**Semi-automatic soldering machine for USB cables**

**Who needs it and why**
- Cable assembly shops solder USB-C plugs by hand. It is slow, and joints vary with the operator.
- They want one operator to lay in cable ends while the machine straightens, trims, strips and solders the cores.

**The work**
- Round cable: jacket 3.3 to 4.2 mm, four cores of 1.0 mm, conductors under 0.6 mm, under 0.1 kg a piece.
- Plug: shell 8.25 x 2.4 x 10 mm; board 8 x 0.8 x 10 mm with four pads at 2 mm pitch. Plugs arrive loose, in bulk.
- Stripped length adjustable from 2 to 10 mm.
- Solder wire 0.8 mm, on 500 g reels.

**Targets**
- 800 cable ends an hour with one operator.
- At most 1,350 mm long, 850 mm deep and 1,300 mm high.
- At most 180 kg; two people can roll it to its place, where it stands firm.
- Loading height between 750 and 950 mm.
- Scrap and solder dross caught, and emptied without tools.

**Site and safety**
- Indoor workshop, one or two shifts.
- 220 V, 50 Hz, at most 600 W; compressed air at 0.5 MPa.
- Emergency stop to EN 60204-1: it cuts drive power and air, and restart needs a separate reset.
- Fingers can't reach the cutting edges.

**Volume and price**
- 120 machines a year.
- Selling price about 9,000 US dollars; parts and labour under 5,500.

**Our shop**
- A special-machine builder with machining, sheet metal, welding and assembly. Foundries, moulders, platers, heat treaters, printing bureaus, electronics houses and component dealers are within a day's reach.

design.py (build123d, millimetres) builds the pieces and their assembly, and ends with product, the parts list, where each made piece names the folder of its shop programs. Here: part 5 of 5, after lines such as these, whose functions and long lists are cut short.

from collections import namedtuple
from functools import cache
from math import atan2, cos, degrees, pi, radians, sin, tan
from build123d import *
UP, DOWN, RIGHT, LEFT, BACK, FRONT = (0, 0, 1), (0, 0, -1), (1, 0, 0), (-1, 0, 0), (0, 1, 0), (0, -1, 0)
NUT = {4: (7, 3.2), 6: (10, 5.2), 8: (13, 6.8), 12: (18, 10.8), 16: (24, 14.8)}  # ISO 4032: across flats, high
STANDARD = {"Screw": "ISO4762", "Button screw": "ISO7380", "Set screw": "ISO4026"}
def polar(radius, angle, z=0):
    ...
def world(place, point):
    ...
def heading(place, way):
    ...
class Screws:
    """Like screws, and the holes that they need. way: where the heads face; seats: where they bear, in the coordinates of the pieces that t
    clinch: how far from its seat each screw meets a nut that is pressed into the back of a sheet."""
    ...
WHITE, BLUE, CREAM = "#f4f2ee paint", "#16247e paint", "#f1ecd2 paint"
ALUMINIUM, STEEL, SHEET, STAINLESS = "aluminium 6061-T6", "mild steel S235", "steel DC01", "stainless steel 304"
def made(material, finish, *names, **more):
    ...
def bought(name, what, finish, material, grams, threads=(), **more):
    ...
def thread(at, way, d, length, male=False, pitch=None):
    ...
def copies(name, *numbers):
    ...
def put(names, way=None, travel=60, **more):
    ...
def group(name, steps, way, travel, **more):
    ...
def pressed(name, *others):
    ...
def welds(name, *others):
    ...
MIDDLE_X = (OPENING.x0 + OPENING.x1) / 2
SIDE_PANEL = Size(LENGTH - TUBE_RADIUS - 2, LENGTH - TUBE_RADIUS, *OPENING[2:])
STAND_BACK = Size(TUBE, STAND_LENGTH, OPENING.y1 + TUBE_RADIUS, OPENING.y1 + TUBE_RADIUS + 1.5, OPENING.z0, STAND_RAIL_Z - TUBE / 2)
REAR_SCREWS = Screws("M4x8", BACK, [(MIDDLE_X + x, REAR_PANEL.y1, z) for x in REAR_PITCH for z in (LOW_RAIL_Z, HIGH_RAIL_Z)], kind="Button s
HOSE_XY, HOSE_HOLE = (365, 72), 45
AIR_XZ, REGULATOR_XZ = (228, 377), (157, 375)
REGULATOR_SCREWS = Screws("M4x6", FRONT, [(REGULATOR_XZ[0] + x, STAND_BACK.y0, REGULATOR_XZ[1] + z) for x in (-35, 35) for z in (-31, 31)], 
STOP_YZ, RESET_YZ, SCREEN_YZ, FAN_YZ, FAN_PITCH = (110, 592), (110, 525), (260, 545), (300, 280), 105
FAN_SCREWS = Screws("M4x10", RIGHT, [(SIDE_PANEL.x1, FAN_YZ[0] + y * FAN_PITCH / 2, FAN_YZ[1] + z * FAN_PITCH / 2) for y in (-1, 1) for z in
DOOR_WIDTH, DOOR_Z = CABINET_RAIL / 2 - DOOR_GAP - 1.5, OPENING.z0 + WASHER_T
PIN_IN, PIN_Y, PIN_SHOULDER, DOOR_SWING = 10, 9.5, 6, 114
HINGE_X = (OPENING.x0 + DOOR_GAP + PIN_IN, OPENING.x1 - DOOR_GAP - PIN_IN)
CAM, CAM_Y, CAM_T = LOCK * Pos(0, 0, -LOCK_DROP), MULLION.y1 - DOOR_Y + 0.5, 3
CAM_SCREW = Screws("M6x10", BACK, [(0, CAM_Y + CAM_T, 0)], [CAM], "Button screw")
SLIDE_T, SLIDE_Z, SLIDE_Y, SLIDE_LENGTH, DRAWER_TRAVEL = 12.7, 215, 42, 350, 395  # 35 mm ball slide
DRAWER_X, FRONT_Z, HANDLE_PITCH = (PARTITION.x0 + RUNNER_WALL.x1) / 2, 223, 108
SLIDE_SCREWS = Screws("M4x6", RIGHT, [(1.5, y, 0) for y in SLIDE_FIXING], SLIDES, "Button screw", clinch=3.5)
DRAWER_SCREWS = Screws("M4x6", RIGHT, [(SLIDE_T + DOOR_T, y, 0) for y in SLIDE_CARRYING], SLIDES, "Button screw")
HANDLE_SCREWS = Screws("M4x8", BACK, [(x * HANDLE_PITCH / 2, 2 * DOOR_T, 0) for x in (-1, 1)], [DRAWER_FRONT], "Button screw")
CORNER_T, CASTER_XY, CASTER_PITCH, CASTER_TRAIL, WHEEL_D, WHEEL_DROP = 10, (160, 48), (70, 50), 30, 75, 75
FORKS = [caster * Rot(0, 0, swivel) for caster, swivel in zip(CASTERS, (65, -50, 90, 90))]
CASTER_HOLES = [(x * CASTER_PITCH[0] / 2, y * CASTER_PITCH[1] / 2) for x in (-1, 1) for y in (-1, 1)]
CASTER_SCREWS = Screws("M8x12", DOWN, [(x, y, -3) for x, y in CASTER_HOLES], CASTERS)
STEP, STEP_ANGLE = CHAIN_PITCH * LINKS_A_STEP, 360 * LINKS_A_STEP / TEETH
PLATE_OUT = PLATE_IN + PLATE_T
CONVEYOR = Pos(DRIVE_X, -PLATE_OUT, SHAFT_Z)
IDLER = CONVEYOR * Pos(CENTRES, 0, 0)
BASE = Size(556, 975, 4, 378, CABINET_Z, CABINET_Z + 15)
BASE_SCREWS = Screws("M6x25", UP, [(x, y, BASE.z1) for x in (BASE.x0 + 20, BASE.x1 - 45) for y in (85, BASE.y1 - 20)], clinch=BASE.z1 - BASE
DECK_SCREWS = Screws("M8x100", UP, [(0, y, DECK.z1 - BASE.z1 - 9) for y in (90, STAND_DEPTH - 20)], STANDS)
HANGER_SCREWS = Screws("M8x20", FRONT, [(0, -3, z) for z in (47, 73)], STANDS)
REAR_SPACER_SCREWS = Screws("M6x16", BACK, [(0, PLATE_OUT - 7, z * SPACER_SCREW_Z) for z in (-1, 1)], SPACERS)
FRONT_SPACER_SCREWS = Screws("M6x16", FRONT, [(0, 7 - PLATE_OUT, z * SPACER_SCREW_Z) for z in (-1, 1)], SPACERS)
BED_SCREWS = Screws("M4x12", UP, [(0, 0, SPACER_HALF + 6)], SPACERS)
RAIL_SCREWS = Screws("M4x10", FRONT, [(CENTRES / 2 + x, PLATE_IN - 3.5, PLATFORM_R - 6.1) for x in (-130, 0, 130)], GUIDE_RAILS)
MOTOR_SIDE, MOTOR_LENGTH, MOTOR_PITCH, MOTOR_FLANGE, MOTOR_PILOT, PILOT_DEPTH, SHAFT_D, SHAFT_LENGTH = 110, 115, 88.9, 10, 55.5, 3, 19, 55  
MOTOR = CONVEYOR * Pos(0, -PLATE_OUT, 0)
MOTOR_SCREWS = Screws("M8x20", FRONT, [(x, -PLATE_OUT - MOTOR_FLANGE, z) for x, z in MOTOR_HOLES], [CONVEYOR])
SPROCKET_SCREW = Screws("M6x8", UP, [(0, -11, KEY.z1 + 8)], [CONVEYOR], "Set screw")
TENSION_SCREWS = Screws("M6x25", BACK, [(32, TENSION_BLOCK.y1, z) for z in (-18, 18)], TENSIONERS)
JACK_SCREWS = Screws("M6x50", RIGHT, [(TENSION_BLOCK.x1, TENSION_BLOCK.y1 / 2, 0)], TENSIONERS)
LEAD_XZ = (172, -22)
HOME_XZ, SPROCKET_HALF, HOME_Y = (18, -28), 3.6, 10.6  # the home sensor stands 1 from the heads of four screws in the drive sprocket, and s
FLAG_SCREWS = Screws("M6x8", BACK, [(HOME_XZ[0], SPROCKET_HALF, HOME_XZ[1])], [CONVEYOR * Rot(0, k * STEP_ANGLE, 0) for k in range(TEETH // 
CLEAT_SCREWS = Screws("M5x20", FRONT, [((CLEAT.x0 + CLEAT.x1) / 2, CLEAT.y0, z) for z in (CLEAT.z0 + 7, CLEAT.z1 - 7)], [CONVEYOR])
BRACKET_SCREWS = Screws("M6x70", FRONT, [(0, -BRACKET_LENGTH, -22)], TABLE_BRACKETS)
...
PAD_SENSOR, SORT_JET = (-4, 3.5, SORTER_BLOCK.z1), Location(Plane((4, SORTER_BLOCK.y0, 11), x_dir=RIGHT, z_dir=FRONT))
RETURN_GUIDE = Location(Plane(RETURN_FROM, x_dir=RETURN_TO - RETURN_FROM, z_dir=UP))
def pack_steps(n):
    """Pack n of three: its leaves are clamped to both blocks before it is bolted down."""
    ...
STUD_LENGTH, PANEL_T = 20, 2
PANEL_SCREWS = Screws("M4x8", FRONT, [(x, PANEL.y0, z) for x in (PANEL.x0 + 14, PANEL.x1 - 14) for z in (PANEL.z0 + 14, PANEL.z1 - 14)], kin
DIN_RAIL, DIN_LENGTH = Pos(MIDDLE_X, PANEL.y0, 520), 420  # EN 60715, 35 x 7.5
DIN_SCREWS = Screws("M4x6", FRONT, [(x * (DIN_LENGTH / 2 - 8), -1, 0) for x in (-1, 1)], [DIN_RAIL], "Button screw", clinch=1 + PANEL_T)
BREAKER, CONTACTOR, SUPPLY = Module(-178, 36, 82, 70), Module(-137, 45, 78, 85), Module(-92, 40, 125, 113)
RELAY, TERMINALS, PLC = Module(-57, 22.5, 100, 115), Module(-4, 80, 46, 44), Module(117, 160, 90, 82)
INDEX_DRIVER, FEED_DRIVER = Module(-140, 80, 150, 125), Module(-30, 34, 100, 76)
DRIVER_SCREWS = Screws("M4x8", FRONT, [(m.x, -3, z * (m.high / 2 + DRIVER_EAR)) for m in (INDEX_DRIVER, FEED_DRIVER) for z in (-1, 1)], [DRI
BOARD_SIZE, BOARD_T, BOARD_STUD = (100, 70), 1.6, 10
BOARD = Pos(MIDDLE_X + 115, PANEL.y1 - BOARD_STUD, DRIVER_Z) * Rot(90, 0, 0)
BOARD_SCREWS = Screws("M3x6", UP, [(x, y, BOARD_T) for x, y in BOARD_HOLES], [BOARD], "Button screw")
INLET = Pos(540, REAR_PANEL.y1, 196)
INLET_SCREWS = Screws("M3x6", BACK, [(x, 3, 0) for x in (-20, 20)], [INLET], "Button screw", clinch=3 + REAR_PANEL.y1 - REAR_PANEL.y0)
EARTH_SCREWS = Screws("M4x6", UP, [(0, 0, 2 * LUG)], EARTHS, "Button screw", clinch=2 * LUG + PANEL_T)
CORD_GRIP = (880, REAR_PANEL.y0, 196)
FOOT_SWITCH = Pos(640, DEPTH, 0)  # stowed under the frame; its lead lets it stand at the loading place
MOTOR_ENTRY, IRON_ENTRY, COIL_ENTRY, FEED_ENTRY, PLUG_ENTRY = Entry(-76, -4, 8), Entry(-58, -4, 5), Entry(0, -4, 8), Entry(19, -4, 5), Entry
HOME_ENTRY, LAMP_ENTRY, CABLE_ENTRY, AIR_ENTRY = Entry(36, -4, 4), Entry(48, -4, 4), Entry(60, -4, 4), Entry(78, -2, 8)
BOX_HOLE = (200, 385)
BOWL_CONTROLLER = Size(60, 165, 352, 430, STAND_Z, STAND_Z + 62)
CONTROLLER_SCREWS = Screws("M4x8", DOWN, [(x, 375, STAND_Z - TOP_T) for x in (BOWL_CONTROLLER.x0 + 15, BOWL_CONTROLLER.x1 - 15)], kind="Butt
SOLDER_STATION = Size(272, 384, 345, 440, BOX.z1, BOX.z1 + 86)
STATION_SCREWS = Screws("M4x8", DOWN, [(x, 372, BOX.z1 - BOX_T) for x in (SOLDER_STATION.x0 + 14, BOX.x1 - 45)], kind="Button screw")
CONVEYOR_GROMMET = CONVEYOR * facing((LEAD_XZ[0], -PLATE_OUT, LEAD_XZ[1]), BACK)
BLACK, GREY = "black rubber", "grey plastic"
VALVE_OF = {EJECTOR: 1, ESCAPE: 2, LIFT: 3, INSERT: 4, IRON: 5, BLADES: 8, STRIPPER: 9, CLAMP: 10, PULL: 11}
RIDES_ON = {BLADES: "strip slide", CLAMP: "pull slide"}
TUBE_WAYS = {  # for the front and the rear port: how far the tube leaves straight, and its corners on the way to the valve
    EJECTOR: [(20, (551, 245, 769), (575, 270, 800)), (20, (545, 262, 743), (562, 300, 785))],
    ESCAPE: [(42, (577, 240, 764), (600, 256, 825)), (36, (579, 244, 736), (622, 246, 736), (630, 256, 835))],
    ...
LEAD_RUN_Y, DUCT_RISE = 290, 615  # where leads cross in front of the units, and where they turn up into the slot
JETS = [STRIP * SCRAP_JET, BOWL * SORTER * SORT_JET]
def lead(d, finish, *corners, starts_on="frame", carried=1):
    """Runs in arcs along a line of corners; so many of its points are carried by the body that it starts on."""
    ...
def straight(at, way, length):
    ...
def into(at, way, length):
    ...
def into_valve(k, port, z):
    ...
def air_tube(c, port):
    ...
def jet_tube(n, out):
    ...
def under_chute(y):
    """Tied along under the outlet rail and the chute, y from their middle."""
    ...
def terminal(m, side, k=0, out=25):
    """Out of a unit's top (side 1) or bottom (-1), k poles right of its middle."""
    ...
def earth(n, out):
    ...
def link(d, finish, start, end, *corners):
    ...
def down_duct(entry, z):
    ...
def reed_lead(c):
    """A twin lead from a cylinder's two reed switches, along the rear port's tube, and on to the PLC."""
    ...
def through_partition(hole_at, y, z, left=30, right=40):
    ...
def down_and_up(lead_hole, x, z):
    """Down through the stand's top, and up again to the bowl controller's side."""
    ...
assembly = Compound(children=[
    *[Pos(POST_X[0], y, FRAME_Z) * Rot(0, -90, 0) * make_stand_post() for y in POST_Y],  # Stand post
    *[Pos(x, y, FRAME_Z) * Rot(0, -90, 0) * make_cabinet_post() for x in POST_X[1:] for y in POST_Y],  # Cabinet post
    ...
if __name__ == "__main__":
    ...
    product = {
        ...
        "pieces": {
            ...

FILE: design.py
            "Trip pin": {"bought": f"ISO2338 {TRIP_D}x6"},
            **made("spring steel", "blackened steel", "Leaf"),
            **bought("Bowl magnet", "vibrator electromagnet 220 V 150 W with armature", "#3a3a3c paint", "steel", 2700),
            **bought("Armature", "vibrator electromagnet 220 V 150 W with armature", "steel", "steel", 460, [thread((x, 0, ARMATURE_TOP), DOWN, 6, 12) for x, _, _ in ARMATURE_SCREWS.seats]),
            **made(SHEET, CREAM, "Drive cover"),
            **made("aluminium 5052-H32", "#efeaee paint", "Rating plate"),
            **bought("Cover grommet", "strain relief grommet with sleeve, for a 12 hole and a 6 mm lead", "white rubber", "rubber", 2),
            **made(STAINLESS, BLUE, "Bowl floor", "Bowl wall", "Spiral track", "Outer track", "Track fence", "Sorter block", "Exit wedge", "Pan wall"),
            **made(STAINLESS, "#0b0d26 paint", "Pan floor", "Shield wall", "Outlet strut", "Return guide"),
            **made(SHEET, WHITE, "Rear panel", "Box front"),
            **made(SHEET, WHITE, "Box hood", inside="black paint"),
            **made(SHEET, "black paint", "Box back"),
            **made("galvanised steel DX51D", "zinc steel", "Mounting plate"),
            **made("FR4", "green plastic", "Valve board"),
            "Panel stand-off": {"bought": f"STANDOFF M4x{STUD_LENGTH}"},
            "Board stand-off": {"bought": f"STANDOFF M3x{BOARD_STUD}"},
            **bought("DIN rail", f"DIN rail 35 x 7.5 x {DIN_LENGTH}", "zinc steel", "steel", 140),
            **bought("Breaker", "circuit breaker 2 pole 230 V 6 A, rail clip", "white plastic", "PA6 V0", 220),
            **bought("Contactor", "contactor 230 V 9 A, coil 24 V, rail clip", "dark grey plastic", "PA6 V0", 350),
            **bought("Power supply", "power supply 230 V to 24 V 5 A 120 W, rail clip", "aluminium", "aluminium", 600),
            **bought("Safety relay", "two-channel safety relay 24 V 2.5 W with monitored reset, contacts 6 A, rail clip", "#e3c41c plastic", "PA6 V0", 190),
            **bought("Terminals", "terminal blocks 12 x 2.5 mm2 with earth, rail clip", "grey plastic", "PA6 V0", 130),
            **bought("PLC", "PLC 24 V 8 W, 28 inputs, 20 transistor outputs, rail clip", "light grey plastic", "PC-ABS V0", 650),
            **bought("Index driver", "stepper driver 230 V 5 A", "black paint", "aluminium", 1400),
            **bought("Feed driver", "stepper driver 24 V 2.2 A", "black paint", "aluminium", 230),
            **bought("Mains inlet", "IEC C14 inlet 250 V 10 A with fuse", "black plastic", "PA6 V0", 24),
            **bought("Earth lock washer", "toothed lock washer DIN 6798 A 4.3", "zinc steel", "steel", 0.2),
            **bought("Earth lug", "ring terminal M4 for 1.5 mm2, earth lug", "tin", "copper", 1),
            **bought("Duct grommet", "membrane grommet plate for a 180 x 28 slot in 3 mm, IP54", "black rubber", "rubber", 35),
            **bought("Fan", "fan 120 x 25, 24 V 3 W", "black plastic", "PBT", 160, [thread((SIDE_PANEL.x0, y, z), LEFT, 4, 12) for _, y, z in FAN_SCREWS.seats]),
            **bought("Stop switch", "emergency stop switch block 22 mm, two NC contacts, 24 V 6 A", "black plastic", "PA6 V0", 40, [thread((0, 0, -2), DOWN, 22, 14, pitch=1)]),
            **bought("Stop plate", "legend plate 52 for a 22 mm button", "#e3c41c plastic", "PC", 3),
            **bought("Stop button", "mushroom head 40, latching, for a 22 mm hole", "#c0281e plastic", "PC", 25, [thread((0, 0, -2), DOWN, 22, 12, True, 1)]),
            **bought("Reset switch", "switch block 22 mm, one NO contact, 24 V 6 A", "black plastic", "PA6 V0", 35, [thread((0, 0, -2), DOWN, 22, 14, pitch=1)]),
            **bought("Reset button", "flush push button head for a 22 mm hole", "#2450b4 plastic", "PC", 12, [thread((0, 0, -2), DOWN, 22, 12, True, 1)]),
            **bought("Foot switch", "foot switch with hood, 24 V 3 A, with 2.5 m of lead", "black paint", "steel", 1100),
            **bought("Cord grip", "strain relief grommet with sleeve, for a 12 hole and a 6 mm lead", "black rubber", "rubber", 2),
            **bought("Touch screen", "touch screen 7 inch, 24 V 6 W, clip mounting", "dark grey plastic", "PC-ABS V0", 600),
            **bought("Filter regulator", "filter regulator G1/4 with gauge, pressure switch and 24 V soft-start and dump valve", "dark grey plastic", "aluminium", 620,
                     [thread((x - REGULATOR_XZ[0], 0, z - REGULATOR_XZ[1]), BACK, 4, 5) for x, _, z in REGULATOR_SCREWS.seats]),
            **bought("Bowl controller", "bowl feeder controller 230 V 1.5 A, half wave, with two fibre amplifiers", "#1a2044 paint", "aluminium", 600, [thread((x, y, BOWL_CONTROLLER.z0), UP, 4, 7) for x, y, _ in CONTROLLER_SCREWS.seats]),
            **bought("Soldering station", "soldering station 230 V 150 W, 200 to 480 C", "#c9cacc paint", "aluminium", 2000, [thread((x, y, SOLDER_STATION.z0), UP, 4, 8.5) for x, y, _ in STATION_SCREWS.seats]),
            **bought("Air grommet", "grommet for a 20 hole", "black rubber", "rubber", 2),
            **bought("Partition grommet", "grommet for a 34 hole", "black rubber", "rubber", 4),
            **bought("Lead grommet", "grommet for a 20 hole in 3 mm", "light grey rubber", "rubber", 2),
            **bought("Motor grommet", "long grommet for a 20 hole", "black rubber", "rubber", 4),
            **bought("Hose grommet", f"grommet for a {HOSE_HOLE} hole", "black rubber", "rubber", 5),

            **{s.piece: {"bought": f"{STANDARD[s.kind]} M{s.d}x{s.length}"} for s in Screws.sets},
        },
        "bodies": {
            "frame": [],
            "left door": ["Left door-1", "Hinge washer-3"],
            "right door": ["Right door-1", "Lock-1", "Hinge washer-4"],
            "lock cam": ["Lock barrel-1", "Lock cam-1", *CAM_SCREW.names],
            "drawer": ["Drawer-1", "Drawer front-1", "Drawer handle-1", *copies("Slide runner", 1, 2), *DRAWER_SCREWS.names, *HANDLE_SCREWS.names],
            **{f"caster fork {n}": [f"Caster fork-{n}"] for n in range(1, 5)},
            **{f"caster wheel {n}": [f"Caster hub-{n}", f"Caster tread-{n}"] for n in range(1, 5)},
            "drive shaft": ["Index rotor-1", "Key-1", "Drive sprocket-1", *SPROCKET_SCREW.names, *FLAG_SCREWS.names, "Chain wrap-1", *fixtures(1, 16)],
            "upper run": ["Chain run-1", *fixtures(*range(2, 8))],
            "idler": ["Idler sprocket-1", *copies("Bearing outer ring", 1, 2), "Chain wrap-2", *fixtures(8, 9)],
            "lower run": ["Chain run-2", *fixtures(*range(10, 16))],
            "pull slide": ["Pull slide-1", PULL_GUIDE.carriage, *PULL_GUIDE.screws.names, PULL.rod, *CLAMP.fixed, "Comb rest-1", *REST_SCREWS.names],
            "comb": [CLAMP.rod, "Comb arm-1", "Comb-1", *COMB_ARM_SCREWS.names, *COMB_SCREWS.names],
            "strip slide": ["Strip slide-1", "Strip head-1", STRIP_GUIDE.carriage, *STRIP_GUIDE.screws.names, STRIPPER.rod, BLADE_GUIDE.rail, *BLADE_GUIDE.rail_screws.names, *BLADES.fixed, *HEAD_SCREWS.names,
                            "Trim blade-1", *copies("Blade spacer", 1, 2), "Strip blade-1", *LOWER_BLADE_SCREWS.names,
                            "Blade shield-1", *SHIELD_SIDES[0].names, *SHIELD_SIDES[1].names, "Scrap chute-1", "Scrap insert-1", "Jet throttle-1", *SCRAP_SCREWS.names],
            "blade ram": ["Blade ram-1", BLADE_GUIDE.carriage, *BLADE_GUIDE.screws.names, BLADES.rod, "Trim blade-2", *copies("Blade spacer", 3, 4), *copies("Blade shim", 1, 2), "Strip blade-2", *UPPER_BLADE_SCREWS.names],
            "gate": [ESCAPE.rod, "Gate arm-1", "Plug gate-1", *GATE_ARM_SCREWS.names, *GATE_SCREWS.names],
            "nest": ["Nest slide-1", "Nest-1", "Nest cover-1", "Plug sensor-1", NEST_GUIDE.carriage, *NEST_GUIDE.screws.names, *NEST_SCREWS.names, INSERT.rod],
            "iron slide": ["Iron slide-1", IRON_GUIDE.carriage, *IRON_GUIDE.screws.names, IRON.rod, *copies("Float pin", 1, 2), "Float spring-1"],
            "iron": ["Iron holder-1", "Iron cap-1", *CAP_SCREWS.names, "Iron handle-1", "Iron heater-1", "Tip-1"],
            "nozzle": ["Nozzle block-1", LIFT.rod, "Locating pin-1", "Guide pin-1", "Solder nozzle-1", "Wire union-1", "Blow nozzle-1", "Blow union-1", "Forming blade-1", *NOZZLE_SCREW.names, *BLOW_SCREW.names, *FORMER_SCREWS.names],
            "ejector": [EJECTOR.rod, "Ejector slide-1", EJECTOR_GUIDE.carriage, *EJECTOR_GUIDE.screws.names, "Ejector bar-1", *copies("Ejector finger", 1, 2, 3), *EJECTOR_SCREWS.names],
            "feed roller": ["Feed rotor-1", "Feed roller-1", *ROLLER_SCREW.names],
            "pinch roller": ["Pinch outer ring-1"],
            "spool": ["Spool-1"],
            "bowl": [*[f"{name}-1" for name in ("Bowl carrier", "Armature", "Bowl floor", "Bowl hub", "Bowl wall", "Spiral track", "Outer track", "Pan floor", "Pan wall", "Shield wall", "Wall doubler", "Exit wedge", "Return guide", "Outlet rail", "Outlet strut")],
                     "Gap shim-1", "Track fence-1", "Trip pin-1", "Sorter block-1", "Pad sensor-1", "Jet throttle-2",
                     *[f"{name}-{n}" for name in ("Spring block", "Leaf clamp") for n in (4, 5, 6)], *LEAF_SCREWS.at(3, 4, 5), *BLOCK_SCREWS.at(3, 4, 5), *ARMATURE_SCREWS.names, *BOWL_SCREW.names],
        },
        "joins": [
            # The frame is MIG welded and ground flush; its sheets are stitched in.
            *[w for n in (1, 2) for w in welds(f"Stand rail-{n}", "Stand post-1", "Cabinet post-1") + welds(f"Stand rail-{n + 2}", "Stand post-2", "Cabinet post-2")],
            *[w for n in (1, 2) for w in welds(f"Door rail-{n}", *copies("Cabinet post", 1, 3)) + welds(f"Back rail-{n}", *copies("Cabinet post", 2, 4))],
            *[w for n in (1, 2) for w in welds(f"Cross rail-{n}", *copies("Stand post", 1, 2)) + welds(f"Cross rail-{n + 2}", *copies("Cabinet post", 1, 2)) + welds(f"Cross rail-{n + 4}", *copies("Cabinet post", 3, 4))],
            *welds("Corner plate-1", "Stand rail-1"), *welds("Corner plate-2", "Door rail-1"), *welds("Corner plate-3", "Stand rail-3"), *welds("Corner plate-4", "Back rail-1"),
            *welds("Cabinet top-1", "Door rail-2", "Back rail-2", *copies("Cross rail", 4, 6)),
            *welds("Stand top-1", *copies("Stand rail", 2, 4), "Cross rail-2"),
            *welds("Partition-1", *copies("Cabinet post", 1, 2)),
            *welds("Side panel-1", *copies("Cabinet post", 3, 4)),
            *welds("Runner wall-1", *copies("Stand post", 1, 2)),
            *welds("Shelf-1", "Stand post-1", "Partition-1", "Stand back-1"),
            *welds("Stand back-1", "Stand post-2", "Cabinet post-2"),
            *welds("Cabinet floor-1", "Door rail-1", "Back rail-1"),
            *welds("Mullion-1", *copies("Door rail", 1, 2)),
            *welds("Drawer front-1", "Drawer-1"),  # spot welds
            ["Lock-1", "Right door-1", "clamp"],
            *[[f"Rivet nut M{d}-{n}", f"{rail}-{2 - n % 2}", "crimp"] for d, rail, count in ((5, "Door rail", 4), (4, "Back rail", 6)) for n in range(1, count + 1)],
            *pressed("Runner wall-1", *SLIDE_SCREWS.nuts[:2]), *pressed("Partition-1", *SLIDE_SCREWS.nuts[2:], EARTH_SCREWS.nuts[1]), *pressed("Cabinet top-1", *BASE_SCREWS.nuts, *END_GUARD_SCREWS.nuts),
            *pressed("Conveyor stand-1", *copies("Stand dowel", 1, 3)), *pressed("Conveyor stand-2", *copies("Stand dowel", 2, 4)),
            *[[f"Bearing outer ring-{n}", "Idler sprocket-1", "press"] for n in (1, 2)],
            *welds("Wheel band-1", "Wheel cheek-1"),
            *welds("Chute floor-1", "Chute cheek-1", "Rear cheek-1"), *welds("Chute cover-1", *copies("Cover clip", 1, 2, 3)), *welds("Eye bracket-1", "Rear cheek-1"),  # TIG, from outside
            *welds("Ejector bar-1", *copies("Ejector finger", 1, 2, 3)),
            ["Scrap insert-1", "Scrap chute-1", "press"], ["Scrap tray-1", "Base plate-1", "rests"], ["Wire union-1", "Solder nozzle-1", "clamp"],
            *[[f"Float pin-{n}", "Iron slide-1", "press"] for n in (1, 2)],
            ["Locating pin-1", "Nozzle block-1", "press"], ["Guide pin-1", "Nozzle block-1", "press"], ["Flux wick-1", "Flux box-1", "press"],
            ["Iron cap-1", "Iron handle-1", "clamp"], ["Blow union-1", "Blow nozzle-1", "clamp"], ["Hose clip-1", "Hose-1", "clamp"], ["Hose-1", "Dross tube-1", "press"],
            # The bowl is TIG welded.
            *welds("Bowl wall-1", "Bowl floor-1", "Spiral track-1", "Outer track-1", "Pan floor-1", "Wall doubler-1"),
            *welds("Pan floor-1", "Pan wall-1", "Shield wall-1", "Outlet strut-1", "Return guide-1"),
            *welds("Outlet rail-1", "Outer track-1", "Outlet strut-1"), *welds("Outer track-1", "Exit wedge-1", "Track fence-1", "Sorter block-1"), ["Trip pin-1", "Outer track-1", "press"],
            ["Rating plate-1", "Drive cover-1", "glue"],
            *welds("Box hood-1", "Box front-1", "Box back-1", "Stand top-1"),
            *pressed("Rear panel-1", *copies("Panel stand-off", 1, 2, 3, 4), *INLET_SCREWS.nuts),
            *pressed("Mounting plate-1", *copies("Board stand-off", 1, 2, 3, 4), *DIN_SCREWS.nuts, *DRIVER_SCREWS.nuts, EARTH_SCREWS.nuts[0]),
            *[[f"{name}-1", "DIN rail-1", "clamp"] for name in ("Breaker", "Contactor", "Power supply", "Safety relay", "Terminals", "PLC")],
            ["Touch screen-1", "Side panel-1", "clamp"],
        ],
        "joints": [
            {"name": "lock", "type": "hinge", "on": "right door", "moves": "lock cam", "at": world(CAM, (0, 0, 0)), "axis": FRONT, "range": [0, 90], "holds_by": ["Lock-1", "Lock barrel-1"]},
            {"name": "left door", "type": "hinge", "on": "frame", "moves": "left door", "at": [HINGE_X[0], PIN_Y, DOOR_Z], "axis": DOWN, "range": [0, DOOR_SWING], "after": {"lock": 90, "right door": 90}},
            {"name": "right door", "type": "hinge", "on": "frame", "moves": "right door", "at": [HINGE_X[1], PIN_Y, DOOR_Z], "axis": UP, "range": [0, DOOR_SWING], "after": {"lock": 90}},
            {"name": "drawer", "type": "slide", "on": "frame", "moves": "drawer", "at": [DRAWER_X, SLIDE_Y, SLIDE_Z], "axis": FRONT, "range": [0, DRAWER_TRAVEL], "comes_out": True},  # past the slides' release levers, which are not drawn
            *[{"name": f"swivel {n}", "type": "hinge", "on": "frame", "moves": f"caster fork {n}", "at": world(fork, (0, 0, -9)), "axis": UP} for n, fork in enumerate(FORKS, 1)],
            *[{"name": f"wheel {n}", "type": "hinge", "on": f"caster fork {n}", "moves": f"caster wheel {n}", "at": world(fork, (CASTER_TRAIL, 0, -WHEEL_DROP)), "axis": heading(fork, BACK)} for n, fork in enumerate(FORKS, 1)],
            # The drive turns without end, and every fixture goes all the way round. The chain is given as two straight runs and two wraps,
            # through one step, after which each fixture stands where the one ahead of it stood
            {"name": "index", "type": "hinge", "on": "frame", "moves": "drive shaft", "at": world(CONVEYOR, (0, 0, 0)), "axis": FRONT, "range": [0, STEP_ANGLE]},
            {"name": "idler", "type": "hinge", "on": "frame", "moves": "idler", "at": world(IDLER, (0, 0, 0)), "axis": FRONT},
            {"name": "upper run", "type": "slide", "on": "frame", "moves": "upper run", "at": world(FIXTURES[3], (0, 0, 0)), "axis": LEFT, "range": [0, STEP]},
            {"name": "lower run", "type": "slide", "on": "frame", "moves": "lower run", "at": world(FIXTURES[11], (0, 0, 0)), "axis": RIGHT, "range": [0, STEP]},
            PULL.joint("pull", "frame", "pull slide"),
            CLAMP.joint("comb", "pull slide", "comb"),
            STRIPPER.joint("strip", "frame", "strip slide"),
            BLADES.joint("blades", "strip slide", "blade ram"),
            ESCAPE.joint("escapement", "frame", "gate"),
            INSERT.joint("insertion", "frame", "nest"),
            {**IRON.joint("iron", "frame", "iron slide"), "after": {"nozzle": LIFT.stroke}},  # the PLC lowers the iron only while the nozzle is down
            {"name": "iron float", "type": "slide", "on": "iron slide", "moves": "iron", "at": world(SOLDER, (FLOAT_PINS[0], FLOAT_Y, FLOAT_SEAT)), "axis": UP, "range": [0, FLOAT]},
            LIFT.joint("nozzle", "frame", "nozzle"),
            EJECTOR.joint("ejector", "frame", "ejector"),
            {"name": "solder feed", "type": "hinge", "on": "frame", "moves": "feed roller", "at": world(FEEDER, (0, 0, 0)), "axis": FRONT},
            {"name": "pinch roller", "type": "hinge", "on": "frame", "moves": "pinch roller", "at": world(FEEDER, (0, WIRE_Y, PINCH_Z)), "axis": BACK},
            {"name": "spool", "type": "hinge", "on": "frame", "moves": "spool", "at": world(SPOOL, (0, 0, NUT[8][1])), "axis": UP, "lifts_off": True},
            # The bowl stands on all six leaves, whose lean lifts it 0.1 as it twists forward; the stroke is 0.9 at the wall. It is given as a hinge on one leaf
            {"name": "bowl", "type": "hinge", "on": "frame", "moves": "bowl", "at": world(BOWL, (0, 0, CARRIER_Z)), "axis": UP, "range": [-0.2, 0.2], "flexes": "Leaf-1"},
        ],
        "stops": [
            *[{"joint": f"{side.lower()} door", "at": at, "between": [f"{side} door-1", other]} for side, post in (("Left", 1), ("Right", 3)) for at, other in ((0, "Mullion-1"), (DOOR_SWING, f"Cabinet post-{post}"))],
            {"joint": "drawer", "at": 0, "between": ["Slide runner-1", "Slide channel-1"]},
            *[{"joint": "iron float", "at": at, "between": ["Iron holder-1", "Iron slide-1"]} for at in (0, FLOAT)],
        ],
        "couples": [
            {"follows": "idler", "drive": "index", "between": ["Idler sprocket-1", "Drive sprocket-1"], "belt": "Chain-1"},
            *[{"follows": f"{side} run", "drive": "index", "ratio": STEP / STEP_ANGLE, "between": [f"Chain run-{n}", "Drive sprocket-1"], "belt": "Chain-1"} for n, side in enumerate(("upper", "lower"), 1)],
        ],
        "springs": [
            {"copy": "Float spring-1", "from": ["iron", world(SOLDER, (SPRING_X, FLOAT_Y, HOLDER.z1 - SPRING_DEPTH))], "to": ["iron slide", world(SOLDER, (SPRING_X, FLOAT_Y, HOLDER.z1 + FLOAT))]},
            *[{"copy": c.springs[0], "from": [on, world(c.place, (0, 0, -c.length))], "to": [moves, world(c.place, (0, 0, -c.length - c.spring_length))]}
              for c, on, moves in ((BLADES, "strip slide", "blade ram"), (IRON, "frame", "iron slide"))],
            *[{"copy": f"Leaf-{2 * n + k + 1}", "from": ["frame", world(pack * LEANING, (LEAF_SPAN / 2, 0, z))], "to": ["bowl", world(pack * LEANING, (-LEAF_SPAN / 2, 0, z))]}
              for n, pack in enumerate(PACKS) for k, z in enumerate((LEAF_T / 2 - STACK, STACK - LEAF_T / 2))],
        ],
        "drives": [
            {"joint": "index", "by": ["Index motor-1", "Index rotor-1"], "rated": 6, "peak": 8, "speed": 225},
            PULL.drive("pull", 100), CLAMP.drive("comb", 100), STRIPPER.drive("strip", 100), BLADES.drive("blades", 150), ESCAPE.drive("escapement", 100),
            INSERT.drive("insertion", 150), IRON.drive("iron", 150), LIFT.drive("nozzle", 100), EJECTOR.drive("ejector", 100),
            {"joint": "solder feed", "by": ["Feed motor-1", "Feed rotor-1"], "rated": 0.3, "peak": 0.4, "speed": 325},
            {"joint": "bowl", "by": ["Bowl magnet-1", "Armature-1"], "rated": 8, "peak": 12, "speed": 63},
        ],
        "tools": [
            {"on": "Tip-1", "at": world(SOLDER, (0, IRON_Y, TIP_Z)), "payload_kg": 0},
            {"on": "Fixture-2", "at": world(SOLDER, (0, -PLATE_OUT, 0)), "payload_kg": 0.1},
        ],
        # Rails. Mains 220 V, 2.7 A: fused inlet, breaker, then the supply; the contactor feeds the index driver, the bowl controller and the soldering station.
        #   Each mains cable has an earth core, which also reaches the motor, the bowl's magnet and the tip.
        #   24 V, 5 A from the supply, by the terminals: PLC 0.35 A, screen 0.25 A, fan 0.13 A, lamp 0.13 A, safety relay 0.1 A; by the relay's contacts: contactor coil, dump valve, feed driver 1.5 A, valve board 1.25 A.
        #   Air at 0.5 MPa: regulator with soft start, valve island, two tubes to each cylinder, and one each to the blow nozzle, the scrap jet and the sorting jet.
        # Index motor, 4 A: index driver, 8 mm cable. Feed motor, 1.5 A: feed driver, 5 mm cable. Bowl magnet, 0.7 A, the chute's fibre pair and the pad fibre: bowl controller. Iron, 3.1 A, and its thermocouple: soldering station.
        # Twelve valve coils: PLC outputs by the valve board, 8 mm cable. PLC inputs, 26: home, cable and plug sensors, eighteen reed switches, pressure switch, foot switch, safety relay, and two from the bowl controller.
        # The stop button's two contacts open the safety relay, which drops the contactor, the valves and the air. They stay off until the button is released and the reset is pressed.
        # The chain makes one step for each press of the foot switch, so the operator starts it when the hands are clear.
        "cables": [
            *[air_tube(c, port) for c in VALVE_OF for port in (0, 1)],
            *[reed_lead(c) for c in VALVE_OF],
            lead(4, BLACK, *straight(world(SOLDER * Pos(0, UNION_DEPTH - UNION_LENGTH, 0), BLOW_LINE[0]), FRONT, 20), (738, -96, 897), (738, 50, 897), (737, 62, 962), (730, 190, 966), *into_valve(BLOW_VALVE, 0, 880), starts_on="nozzle"),
            lead(4, BLACK, *jet_tube(0, 22), (742, 34, 806), (742, 92, 804), (764, 100, 802), (760, 240, 815), *into_valve(SCRAP_VALVE, 0, 815), starts_on="strip slide", carried=2),
            lead(4, BLACK, *jet_tube(1, 24), *under_chute(-6), world(SOLDER * on_chute(2, 0), (0, -6, -5)), world(SOLDER * on_chute(2, 102), (0, -6, -5)), (562, 50, 812), (572, 240, 850), *into_valve(SORT_VALVE, 0, 820), starts_on="bowl"),
            lead(8, BLACK, (REGULATOR_XZ[0] + 42, STAND_BACK.y1 + 26, AIR_XZ[1]), (AIR_XZ[0], STAND_BACK.y1 + 26, AIR_XZ[1]), (AIR_XZ[0], 360, AIR_XZ[1]), (240, 335, 425), (340, 330, 420), *through_partition(0, 0, 5, 45, 55)[::-1],
                 (505, 250, 420), (620, 250, 560), (798, 330, 612), *down_duct(AIR_ENTRY, 740)[::-1], (915, 392, 740), *into(world(ISLAND, (ISLAND_HALF + 18, 0, 11)), RIGHT, 48)),
            # Solder wire, and the PTFE tube that leads it to the nozzle
            lead(WIRE_D, "steel", world(SPOOL, (24, 0, 30)), world(SPOOL, (24, -60, 40)), world(FEEDER, (100, WIRE_Y, WIRE_Z)), world(FEEDER, (-8, WIRE_Y, WIRE_Z))),
            lead(WIRE_TUBE, "white plastic", *straight(world(SOLDER, NOZZLE_LINE[0]), UP, 110), (655, -10, 1078), (710, 8, 1072), (714, 92, 995), (650, 112, 975), *into(world(FEEDER, (-FEEDER_HALF - FITTING_LENGTH, WIRE_Y, WIRE_Z)), LEFT, 44),
                 world(FEEDER, (-8, WIRE_Y, WIRE_Z)), starts_on="nozzle"),
            # Motors, iron, bowl, lamp and sensors
            lead(8, BLACK, *straight(world(MOTOR, (MOTOR_SIDE / 2 + 14, -70, -5)), RIGHT, 26), (690, -170, 730), (744, -165, 730), *into(CONVEYOR_GROMMET.position, FRONT, 44)[:1], world(CONVEYOR, (LEAD_XZ[0], 285, LEAD_XZ[1])),
                 (690, 250, 720), (570, 250, 714), (570, 390, 725), *down_duct(MOTOR_ENTRY, 725), (645, LEAD_RUN_Y, 600), (600, LEAD_RUN_Y, 460), *terminal(INDEX_DRIVER, 1, 3, 35)[::-1]),
            lead(5, BLACK, *straight(world(FEEDER, (0, FEEDER_T + 40, -12)), BACK, 60), (739, 330, 800), *down_duct(FEED_ENTRY, 790), (739, 340, 590), (739, 340, 430), *terminal(FEED_DRIVER, 1, 1)[::-1]),
            lead(5, BLACK, *straight(world(SOLDER, (0, IRON_Y, TIP_Z + HANDLE_TOP)), UP, 32), (634, 110, 1126), (626, 170, 900), (610, 380, 790), *down_duct(IRON_ENTRY, 770), *through_partition(1, -6, 5, 30, 32),
                 (408, 379, 730), (SOLDER_STATION.x1, 379, 730), starts_on="iron"),
            lead(6, BLACK, world(BOWL, polar(40, GLAND_ANGLE, GLAND_Z)), world(BOWL, polar(WALL_R + 14, GLAND_ANGLE, GLAND_Z)), world(BOWL, polar(WALL_R + 55, GLAND_ANGLE, GLAND_Z)), (70, 22, 785), (72, 22, 705), (104, 170, 625), *down_and_up(0, 0, 590)),
            lead(2.2, BLACK, *straight(world(SOLDER * EYE, (0, 0, EYE_REACH + 12)), heading(EYE, UP), 10), (392, 78, 1016), (330, 100, 925), (280, 200, 800), (315, 257, 765), (315, 257, 718), (208, 257, 718), *down_and_up(1, 2, 575)),
            lead(2.2, BLACK, *straight(world(SOLDER * EYE, (0, 0, -EYE_REACH - 12)), heading(EYE, DOWN), 18), (290, 70, 935), (276, 200, 800), (315, 262, 762), (315, 262, 721), (205, 262, 721), *down_and_up(1, -2, 572)),
            lead(2.2, BLACK, *straight(world(BOWL * SORTER * Pos(0, 0, 11), PAD_SENSOR), UP, 9), (104, 24, 1057), (124, 26, 1018), *under_chute(-10)[:2], (286, 70, 930), (272, 200, 800), (315, 267, 759), (315, 267, 724), (211, 267, 724),
                 *down_and_up(1, 5.5, 578), starts_on="bowl"),
            lead(8, GREY, *straight(world(ISLAND, (0, 64, 53)), BACK, 26), *down_duct(COIL_ENTRY, 700)[1:], (742, 310, 590), (760, 310, 440), *into(world(BOARD, (0, 32, 7)), UP, 68)),

            lead(4, BLACK, *straight((LAMP_XY[0] + 11, LAMP_XY[1], BASE.z1 + 4), RIGHT, 20), (883, 280, 730), (870, 380, 760), *down_duct(LAMP_ENTRY, 765), (768, 365, 600), (734, 380, 590), *terminal(TERMINALS, 1, 4, 30)[::-1]),
            lead(4, GREY, *straight(world(CONVEYOR, (HOME_XZ[0], HOME_Y + 40, HOME_XZ[1])), BACK, 340), (590, 376, 780), (700, 376, 780), (756, 376, 776), *down_duct(HOME_ENTRY, 745)[:2], (756, 390, 650), (790, 356, 650), *terminal(PLC, 1, 4, 66)[::-1]),
            lead(4, GREY, *straight(world(CABLE_SENSOR, (0, 0, -25)), DOWN, 22), (836, 235, 752), (842, 380, 752), *down_duct(CABLE_ENTRY, 752), *terminal(PLC, 1, 6, 42)[::-1]),
            lead(2.5, GREY, *straight(world(SOLDER * Pos(0, 0, -PLUG_SENSOR_LENGTH), PLUG_SENSOR), DOWN, 8), (670, 54, 820), (703, 24, 820), (703, 120, 812), (702, 330, 812), *down_duct(PLUG_ENTRY, 800), *terminal(PLC, 1, -10, 24)[::-1],
                 starts_on="nest", carried=3),
            # Mains
            *[link(3, finish, straight(world(INLET, (x, -22, 0)), FRONT, 35), terminal(BREAKER, -1, k, 30), (MIDDLE_X - 197 + x, 394, 235), (MIDDLE_X - 197 + x, 394, 440)) for finish, x, k in (("brown plastic", -7, -1), ("blue plastic", 7, 1))],
            link(3, "green plastic", straight(world(INLET, (0, -22, 5)), FRONT, 22), earth(0, 20), (MIDDLE_X - 204, 407, 235), (MIDDLE_X - 204, 407, 385)),
            link(3, "green plastic", earth(0, 22), terminal(TERMINALS, -1, -4, 58), (MIDDLE_X - 200, 392, 392), (MIDDLE_X - 200, 392, 439), (MIDDLE_X - 70, 405, 439)),
            link(3, "green plastic", earth(1, 22), terminal(TERMINALS, -1, -5, 52), (485, 372, 488), (485, 372, 446), (MIDDLE_X - 70, 400, 446)),
            link(6, GREY, terminal(BREAKER, 1, 1), terminal(CONTACTOR, 1, 1, 27)),
            link(6, GREY, terminal(BREAKER, 1, 0, 48), terminal(SUPPLY, 1, -1)),
            link(6, GREY, terminal(CONTACTOR, -1, 2, 22), terminal(INDEX_DRIVER, 1, -1, 22)),
            link(6, BLACK, terminal(CONTACTOR, -1, 0, 22), straight((SOLDER_STATION.x1, 395, 745), RIGHT, 32), (573, 320, 459), (500, 320, 520), (500, 392, 586), *through_partition(1, 7, -4, 22, 25)),
            link(6, BLACK, terminal(CONTACTOR, -1, -2, 35), straight((BOWL_CONTROLLER.x1, BOX_HOLE[1] + 7, 600), RIGHT, 35), (500, 345, 440), *through_partition(0, 7, -5, 40, 42), (410, 385, 490), (BOX_HOLE[0], BOX_HOLE[1] + 7, 490)),
            # 24 V and signals
            link(5, GREY, terminal(SUPPLY, -1, 1, 20), terminal(TERMINALS, -1, -3, 60)),
            link(4, GREY, terminal(TERMINALS, -1, 4, 45), terminal(PLC, -1, -9, 23)),
            link(4, GREY, terminal(TERMINALS, -1, -1, 45), terminal(FEED_DRIVER, 1, 0)),
            link(4, GREY, terminal(TERMINALS, -1, 2, 70), straight(world(BOARD, (-47, 0, 7)), LEFT, 30)),
            link(4, GREY, terminal(TERMINALS, -1, 1, 80), straight((SIDE_PANEL.x0 - 12, FAN_YZ[0] + 40, FAN_YZ[1] + 60), UP, 40), (800, 345, 400)),
            link(6, GREY, terminal(TERMINALS, 1, -3, 47), terminal(RELAY, 1, 1, 20)),
            link(5, GREY, terminal(RELAY, 1, 0, 32), straight((SIDE_PANEL.x1 - 46, *STOP_YZ), LEFT, 120), (665, 215, 602)),
            link(4, GREY, terminal(RELAY, -1, 1, 16), straight((SIDE_PANEL.x1 - 46, *RESET_YZ), LEFT, 120), (670, 220, 470)),
            link(4, GREY, terminal(RELAY, 1, -1, 28), terminal(CONTACTOR, 1, 2, 40), (620, 350, 600)),
            link(4, GREY, terminal(RELAY, -1, 0, 22), terminal(PLC, -1, -11, 27), (700, 355, 448)),
            link(6, GREY, terminal(PLC, 1, 9, 35), straight((SIDE_PANEL.x1 - 32, SCREEN_YZ[0], SCREEN_YZ[1] + 45), LEFT, 60)),
            link(7, GREY, terminal(PLC, -1, 9, 200), straight(world(BOARD, (0, -32, 7)), DOWN, 35)),
            link(4, GREY, terminal(PLC, -1, -7, 50), terminal(FEED_DRIVER, 1, 2, 40)),
            link(4, GREY, terminal(PLC, -1, -5, 35), terminal(INDEX_DRIVER, 1, 5, 30)),
            link(4, GREY, terminal(PLC, -1, -3, 30), straight((BOWL_CONTROLLER.x1, BOX_HOLE[1] + 6, 584), RIGHT, 27), (780, LEAD_RUN_Y - 12, 440), (510, LEAD_RUN_Y - 12, 365), *through_partition(0, -1, -9, 45, 50), (395, 398, 472), (BOX_HOLE[0] - 8, BOX_HOLE[1] + 6, 472)),
            link(4, GREY, terminal(TERMINALS, -1, 3, 30), straight((REGULATOR_XZ[0] + 24, STAND_BACK.y1 + 22, AIR_XZ[1] - 13), RIGHT, 16), (720, LEAD_RUN_Y, 445), (510, LEAD_RUN_Y - 5, 380), *through_partition(0, -8, -4, 45, 50), (340, 325, 410), (245, 345, 412), (AIR_XZ[0], 394, AIR_XZ[1] - 5.5), (AIR_XZ[0], STAND_BACK.y1 + 22, AIR_XZ[1] - 5.5)),
            link(6, BLACK, straight(world(FOOT_SWITCH, (0, 90, 15)), BACK, 35), terminal(PLC, -1, 11, 279), (545, 575, 3), (545, 390, 3), (290, 390, 3), (290, 600, 3), (CORD_GRIP[0], 600, 3), *into(CORD_GRIP, BACK, 90), straight(CORD_GRIP, FRONT, 40)[1]),
        ],
        "order": [
            put(["Stand post-1", *copies("Cabinet post", 1, 3)]),
            put([*copies("Stand rail", 1, 2), *copies("Door rail", 1, 2)], FRONT),
            put("Mullion-1", FRONT),
            put(copies("Cross rail", *range(1, 7)), BACK),
            *group("partition", [put("Partition-1"), put(SLIDE_SCREWS.nuts[2:], RIGHT, 10), put(EARTH_SCREWS.nuts[1], LEFT, 10)], BACK, 60),
            *group("runner wall", [put("Runner wall-1"), put(SLIDE_SCREWS.nuts[:2], LEFT, 10)], BACK, 60),
            put("Side panel-1", BACK),
            put("Shelf-1", BACK, 60),
            put(["Stand post-2", *copies("Cabinet post", 2, 4)], BACK),
            put([*copies("Stand rail", 3, 4), *copies("Back rail", 1, 2)], BACK),
            put("Cabinet floor-1", DOWN),
            put(copies("Corner plate", 1, 2, 3, 4), DOWN),
            put("Stand back-1", BACK),
            put("Stand top-1", LEFT),
            *group("cabinet top", [put("Cabinet top-1"), put([*BASE_SCREWS.nuts, *END_GUARD_SCREWS.nuts], DOWN, 10)], UP, 60),
            *group("box", [put("Box hood-1"), put("Box front-1", FRONT), put("Box back-1", BACK)], UP, 40),
            put("Soldering station-1", UP), *STATION_SCREWS.steps(extra=40, then=(0, -80, 0)),
            put("Bowl controller-1", FRONT, 100), *CONTROLLER_SCREWS.steps(extra=50, then=(0, -400, 0)),
            *[step for n in range(1, 5) for step in (put([f"Caster {part}-{n}" for part in ("plate", "fork", "hub", "tread")], DOWN), *[put(name, path=[[0, 0, -12], [*xy, 0]]) for name, xy in zip(CASTER_SCREWS.at(n - 1), CASTER_HOLES)])],
            *[step for n in range(1, 5) for step in group(f"foot {n}", [put([f"Foot pad-{n}", f"Foot stem-{n}"]), put(f"Nut M16-{n}", UP)], DOWN, 50)],
            *[step for n, way in ((1, RIGHT), (2, LEFT)) for step in (put(f"Slide channel-{n}", way, 30), *SLIDE_SCREWS.steps(n - 1, extra=14))],
            *group("drawer", [put("Drawer-1"), put("Drawer front-1", FRONT), put("Drawer handle-1", FRONT), *HANDLE_SCREWS.steps(extra=20, then=(0, 0, 70)),
                              put("Slide runner-1", LEFT, 20), put("Slide runner-2", RIGHT, 20), *DRAWER_SCREWS.steps(then=(0, 0, 70))], FRONT, DRAWER_TRAVEL),
            put("Door catch-1", FRONT, 30),
            put(copies("Rivet nut M4", *range(1, 7)), BACK, 15), put(copies("Rivet nut M5", 1, 3), UP, 15), put(copies("Rivet nut M5", 2, 4), DOWN, 15), put(copies("Hinge washer", 1, 2), UP, 10),
            *group("left door", [put("Left door-1"), put("Hinge washer-3", UP, 10)], FRONT, 60),
            *group("right door", [put("Right door-1"), put("Hinge washer-4", UP, 10), put(["Lock-1", "Lock barrel-1"], FRONT, 40)], FRONT, 60),
            put(copies("Hinge pin", 1, 3), UP, 16), put(copies("Hinge pin", 2, 4), DOWN, 16),
            put("Lock cam-1", BACK, 20), *CAM_SCREW.steps(),
            put("Base plate-1", UP), *BASE_SCREWS.steps(extra=10),
            *[step for n in (1, 2) for step in group(f"stand {n}", [put(f"Conveyor stand-{n}"), put(f"Stand dowel-{n}", FRONT, 15), put(f"Stand dowel-{n + 2}", UP, 15)], UP, 60)],
            *group("deck", [put("Deck-1"), *NEST_GUIDE.steps(-1), put("Nest slide-1", UP), *NEST_GUIDE.screws.steps(),
                            put(["Flux box-1", "Track block-1", "Iron column-1", "Feeder plate-1"], UP), *FLUX_SCREWS.steps(), *TRACK_SCREWS.steps(), *COLUMN_SCREWS.steps(), *FEEDER_SCREWS.steps()], UP, 60), *DECK_SCREWS.steps(extra=12),
            put(["Cylinder pad-1", "Cylinder pad-2", "Strip pad-1", "Flux wick-1", "Cable sensor-1"], UP, 30),
            *PULL_GUIDE.steps(-1), *STRIP_GUIDE.steps(-1),
            put(["Pull slide-1", "Strip slide-1"], UP), *PULL_GUIDE.screws.steps(), *STRIP_GUIDE.screws.steps(),
            *BLADE_GUIDE.steps(), *group("scrap chute", [put("Scrap chute-1"), put("Scrap insert-1", LEFT, 10), put("Jet throttle-1", LEFT, 8)], UP, 110), *SCRAP_SCREWS.steps(),
            put("Comb rest-1", FRONT, 20), *REST_SCREWS.steps(), *CLAMP.steps(UP), put("Comb arm-1", UP), *COMB_ARM_SCREWS.steps(), put("Comb-1", FRONT, 20), *COMB_SCREWS.steps(),
            *PULL.steps(), *STRIPPER.steps(), *INSERT.steps(),
            put("Blade ram-1", FRONT), *BLADE_GUIDE.screws.steps(extra=30),
            *[put(copies(piece, *range(1, count + 1)), FRONT, 20) for piece, count in (("Blade shim", 2), ("Trim blade", 2), ("Blade spacer", 4), ("Strip blade", 2))],
            *LOWER_BLADE_SCREWS.steps(), *UPPER_BLADE_SCREWS.steps(),
            put("Strip head-1", UP), *HEAD_SCREWS.steps(),
            *group("nest", [put("Nest-1"), put("Plug sensor-1", DOWN, 15)], UP, 40), put("Nest cover-1", UP), *NEST_SCREWS.steps(),
            *group("chute", [put("Chute floor-1"), put("Chute cheek-1", FRONT), put("Rear cheek-1", BACK), put("Eye bracket-1", BACK),
                             *group("chute cover", [put("Chute cover-1"), put(copies("Cover clip", 1, 2, 3), UP, 20)], FRONT, 40), *CLIP_SCREWS.steps(),
                             put("Fibre head-1", heading(EYE, UP), 20), put("Fibre head-2", heading(EYE, DOWN), 20), put("Fibre nut-1", heading(EYE, DOWN), 6), put("Fibre nut-2", heading(EYE, UP), 6)], UP, 60),
            *FRONT_CHEEK_SCREWS.steps(), *REAR_CHEEK_SCREWS.steps(),
            *IRON_GUIDE.steps(-1), put("Iron slide-1", FRONT), *IRON_GUIDE.screws.steps(extra=25),
            *group("holder", [put("Iron holder-1"), put("Float spring-1", UP, 20)], FRONT, 40), put(copies("Float pin", 1, 2), UP, 55),
            *IRON.steps(),
            *group("iron", [put(["Iron handle-1", "Iron heater-1"]), put("Tip-1", DOWN, 20)], FRONT, 40), put("Iron cap-1", FRONT), *CAP_SCREWS.steps(),
            put(["Feed motor-1", "Feed rotor-1"], BACK), *FEED_MOTOR_SCREWS.steps(),
            *group("pinch lever", [put("Pinch lever-1"), put(["Pinch inner ring-1", "Pinch outer ring-1"], FRONT, 10), *PINCH_AXLE.steps()], FRONT, 20), *LEVER_SCREW.steps(), *PINCH_SCREW.steps(),
            put("Feed roller-1", FRONT, 22), *ROLLER_SCREW.steps(), put("Wire fitting-1", LEFT, 10),
            *group("spool post", [put("Spool post-1"), put("Spool nut-1", DOWN, 30)], UP, 30), put("Spool-1", UP, 220),
            put(["Valve island-1", "Valve coils-1"], UP), *MANIFOLD_SCREWS.steps(),
            *[step for n in range(1, 5) for step in group(f"post {n}", [put(f"Riser post-{n}"), put(f"Nut M12-{n + 4}", DOWN), put(f"Nut M12-{n + 8}", UP)], UP, 40)],
            put(copies("Nut M12", 1, 2, 3, 4), path=[[0, 0, -50], [0, -350, 0]]),
            put("Riser plate-1", UP, 30),
            *group("bowl drive", [put("Bowl base-1"), put(copies("Rubber mount", 1, 2, 3), DOWN, 30), put(["Bowl magnet-1", "Armature-1"], UP), *MAGNET_SCREWS.steps(),
                                  *[step for n in (1, 2, 3) for step in (*pack_steps(n), *BLOCK_SCREWS.steps(n - 1))],
                                  put("Gap shim-1", UP, 20), put("Bowl carrier-1", UP), *BLOCK_SCREWS.steps(3, 4, 5), *ARMATURE_SCREWS.steps(extra=10),
                                  put("Drive cover-1", UP, 150), *COVER_SCREWS.steps(), *RIM_SCREW.steps(), put("Cover grommet-1", polar(1, GLAND_ANGLE), 15), put("Rating plate-1", polar(1, 305), 20)], UP, 40),
            put(copies("Lock nut M8", 1, 2, 3), DOWN, 30),
            *group("bowl", [put("Bowl wall-1"), put("Bowl floor-1", DOWN), put("Spiral track-1", UP, 140), put("Pan floor-1", DOWN),
                            *group("outer track", [put("Outer track-1"), put("Trip pin-1", UP, 10), put(["Exit wedge-1", "Track fence-1"], UP, 10), put("Sorter block-1", UP, 20)], polar(1, sum(EXIT_ARC) / 2), 40), put("Return guide-1", heading(RETURN_GUIDE, LEFT), 30), put("Pan wall-1", DOWN),
                            put(["Shield wall-1", "Outlet strut-1"], UP, 100), put("Wall doubler-1", polar(1, 300), 30), put("Outlet rail-1", RIGHT, 40), put("Pad sensor-1", UP, 10), put("Jet throttle-2", heading(JETS[1], UP), 8)], UP, 60),
            put("Bowl hub-1", UP, 140), *BOWL_SCREW.steps(extra=120),
            *group("rear plate", [put("Rear plate-1"), put(copies("Conveyor spacer", 1, 2, 3), FRONT), *REAR_SPACER_SCREWS.steps(extra=10), put("Guide rail-1", FRONT), *RAIL_SCREWS.steps(0, extra=8),
                                  put("Chain bed-1", UP), *BED_SCREWS.steps(extra=10),
                                  *EJECTOR_GUIDE.steps(), put("Ejector slide-1", BACK), *EJECTOR_GUIDE.screws.steps(), *EJECTOR.steps(travel=20), put("Home sensor-1", BACK),
                                  put("Board rest-1", BACK), *BOARD_REST_SCREWS.steps(), *ESCAPE.steps(BACK), put("Gate arm-1", UP), *GATE_ARM_SCREWS.steps(), put("Plug gate-1", UP), *GATE_SCREWS.steps()], FRONT, 120),
            *HANGER_SCREWS.steps(extra=12),
            *group("idler", [put("Idler sprocket-1"), put(["Bearing inner ring-1", "Bearing outer ring-1"], BACK), put(["Bearing inner ring-2", "Bearing outer ring-2"], FRONT),
                             put("Idler axle-1", FRONT, 110), put("Idler sleeve-1", BACK), put("Idler sleeve-2", FRONT)], FRONT, 100),
            *group("front plate", [put("Front plate-1"), put("Guide rail-2", BACK), *RAIL_SCREWS.steps(1, extra=8), put(["Index motor-1", "Index motor cap-1", "Index rotor-1"], FRONT), *MOTOR_SCREWS.steps(),
                                   put("Key-1", UP, 15), put("Drive sprocket-1", BACK, 40), *SPROCKET_SCREW.steps(extra=8), *FLAG_SCREWS.steps()], FRONT, 80),
            *FRONT_SPACER_SCREWS.steps(extra=10),
            put(["Chain-1", *copies("Chain run", 1, 2), *copies("Chain wrap", 1, 2)], in_place="wound"),  # one chain, closed by its joining link
            *[step for n, fixture in enumerate(FIXTURES, 1) for step in (put(f"Fixture-{n}", heading(fixture, UP), 8), put(f"Fixture jaw-{n}", heading(fixture, UP), 6),
                                                                         put(f"Jaw clamp-{n}", heading(fixture, UP), 6), *FIXTURE_SCREWS.steps(n - 1, extra=1))],
            *group("wheel guard", [put("Wheel band-1"), put("Wheel cheek-1", FRONT)], RIGHT, 90),
            put("Tension block-1", BACK), put("Tension block-2", FRONT), *TENSION_SCREWS.steps(), *JACK_SCREWS.steps(),
            put("Cleat-1", FRONT), *CLEAT_SCREWS.steps(),
            put(copies("Table bracket", 1, 2), FRONT), *BRACKET_SCREWS.steps(extra=12),
            put("Table-1", UP), *TABLE_SCREWS.steps(extra=8),
            *group("fork", [put("Ejector bar-1"), put(copies("Ejector finger", 1, 2, 3), UP, 10)], UP, 40), *EJECTOR_SCREWS.steps(),
            put("End guard-1", LEFT), *END_GUARD_SCREWS.steps(),
            *group("dross bracket", [put("Dross bracket-1"), put("Dross tube-1", LEFT), *DROSS_SET_SCREW.steps()], UP, 80), *DROSS_SCREWS.steps(),
            put(copies("Bridge arm", 1, 2), UP), *ARM_SCREWS.steps(),
            put("Press bar-1", path=[[0, 0, 6], [0, -60, 0]]), *PRESS_BAR_SCREWS.steps(),
            *group("bridge", [put("Bridge-1"), put("Finger guard-1", DOWN), *FINGER_SCREWS.steps(extra=8),
                              *group("nozzle block", [put("Nozzle block-1"), put(["Locating pin-1", "Solder nozzle-1"], DOWN, 70), put(["Guide pin-1", "Wire union-1"], UP, 20), *NOZZLE_SCREW.steps(extra=8),
                                                      put("Forming blade-1", (Vector(NOZZLE_LINE[2]) - Vector(NOZZLE_LINE[1])).normalized(), 20), *FORMER_SCREWS.steps(), put("Blow nozzle-1", BACK, 70), *BLOW_SCREW.steps(), put("Blow union-1", FRONT, 20)], DOWN, 40),
                              *LIFT.steps(travel=50)], None, 0, path=[[0, 0, 8], [0, -120, 0]]),
            *BRIDGE_SCREWS.steps(),
            put("Blade shield-1", UP, 150), *SHIELD_SIDES[0].steps(), *SHIELD_SIDES[1].steps(), *BLADES.steps(travel=60), put("Scrap tray-1", RIGHT, 180),
            put("Lamp-1", UP, 30),
            put("Hose clip-1", LEFT, 30), put("Hose grommet-1", UP, 20), put("Hose-1", in_place="threaded"),
            put("Filter regulator-1", BACK), *REGULATOR_SCREWS.steps(),
            put("Earth lock washer-2", RIGHT, 10), put("Earth lug-2", RIGHT, 10), *EARTH_SCREWS.steps(1), put("Duct grommet-1", DOWN, 20),
            put("Fan-1", LEFT), *FAN_SCREWS.steps(),
            put("Stop plate-1", RIGHT), put(["Stop button-1", "Reset button-1"], RIGHT), put(["Stop switch-1", "Reset switch-1"], path=[[-60, 0, 0], [0, 400, 0]]), put("Touch screen-1", RIGHT),
            put(["Air grommet-1", "Motor grommet-1"], FRONT, 20), put(copies("Partition grommet", 1, 2), LEFT, 20), put(copies("Lead grommet", 1, 2), path=[[0, 0, -60], [0, -300, 0]]),
            *group("electric panel", [
                put("Rear panel-1"), put(copies("Panel stand-off", 1, 2, 3, 4), BACK, 30), put(INLET_SCREWS.nuts, FRONT, 10), put(["Mains inlet-1", "Cord grip-1"], BACK, 30), *INLET_SCREWS.steps(),
                *group("mounting plate", [put("Mounting plate-1"), put([*copies("Board stand-off", 1, 2, 3, 4), *DIN_SCREWS.nuts, *DRIVER_SCREWS.nuts, EARTH_SCREWS.nuts[0]], BACK, 20)], FRONT, 30), *PANEL_SCREWS.steps(),
                # The units also snap on and off from the front
                *group("rail", [put("DIN rail-1"), *[put(f"{name}-1", LEFT, DIN_LENGTH) for name in ("PLC", "Terminals", "Safety relay", "Power supply", "Contactor", "Breaker")]], FRONT, 30), *DIN_SCREWS.steps(),
                put(["Index driver-1", "Feed driver-1", "Valve board-1"], FRONT, 30), *DRIVER_SCREWS.steps(), *BOARD_SCREWS.steps(),
                put("Earth lock washer-1", FRONT, 10), put("Earth lug-1", FRONT, 10), *EARTH_SCREWS.steps(0)], BACK, 180),
            *REAR_SCREWS.steps(),
            put("Foot switch-1", BACK, 150),
        ],
        "show": [
            {"move": {"escapement": ESCAPE.stroke}, "seconds": 0.3},
            {"move": {"insertion": INSERT.stroke}, "seconds": 0.5},
            {"move": {"nozzle": LIFT.stroke}, "seconds": 0.4},
            {"move": {"iron": IRON.stroke, "comb": CLAMP.stroke, "blades": BLADES.stroke}, "seconds": 0.6},
            {"move": {"solder feed": 130, "pull": PULL.stroke, "strip": STRIPPER.stroke, "ejector": EJECTOR.stroke}, "seconds": 0.9},
            {"move": {"solder feed": 100, "comb": 0, "blades": 0}, "seconds": 0.6},
            {"move": {"iron": 0}, "seconds": 0.6},
            {"move": {"nozzle": 0}, "seconds": 0.4},
            {"move": {"insertion": 0}, "seconds": 0.5},
            {"move": {"escapement": 0}, "seconds": 0.3},
            {"move": {"index": STEP_ANGLE / 3}, "seconds": 0.4, "steady": True},
            {"move": {"index": 2 * STEP_ANGLE / 3, "pull": 0, "strip": 0, "ejector": 0}, "seconds": 0.4, "steady": True},
            {"move": {"index": STEP_ANGLE}, "seconds": 0.4, "steady": True},
        ],
        "spec": {"grams": 160000, "volts": 220, "watts": 600, "hot": {"Iron heater-1": 380, "Tip-1": 380, "Iron handle-1": 50},
                 # The rest of the air runs in bought valves, cylinders and tubes.
                 "flows": [{"of": "air", "bar": 5, "in": world(SOLDER * Pos(0, 1, 0), BLOW_LINE[0]), "out": world(SOLDER * Pos(1, 0, 0), BLOW_LINE[-1]), "bore": 2}]},
    }
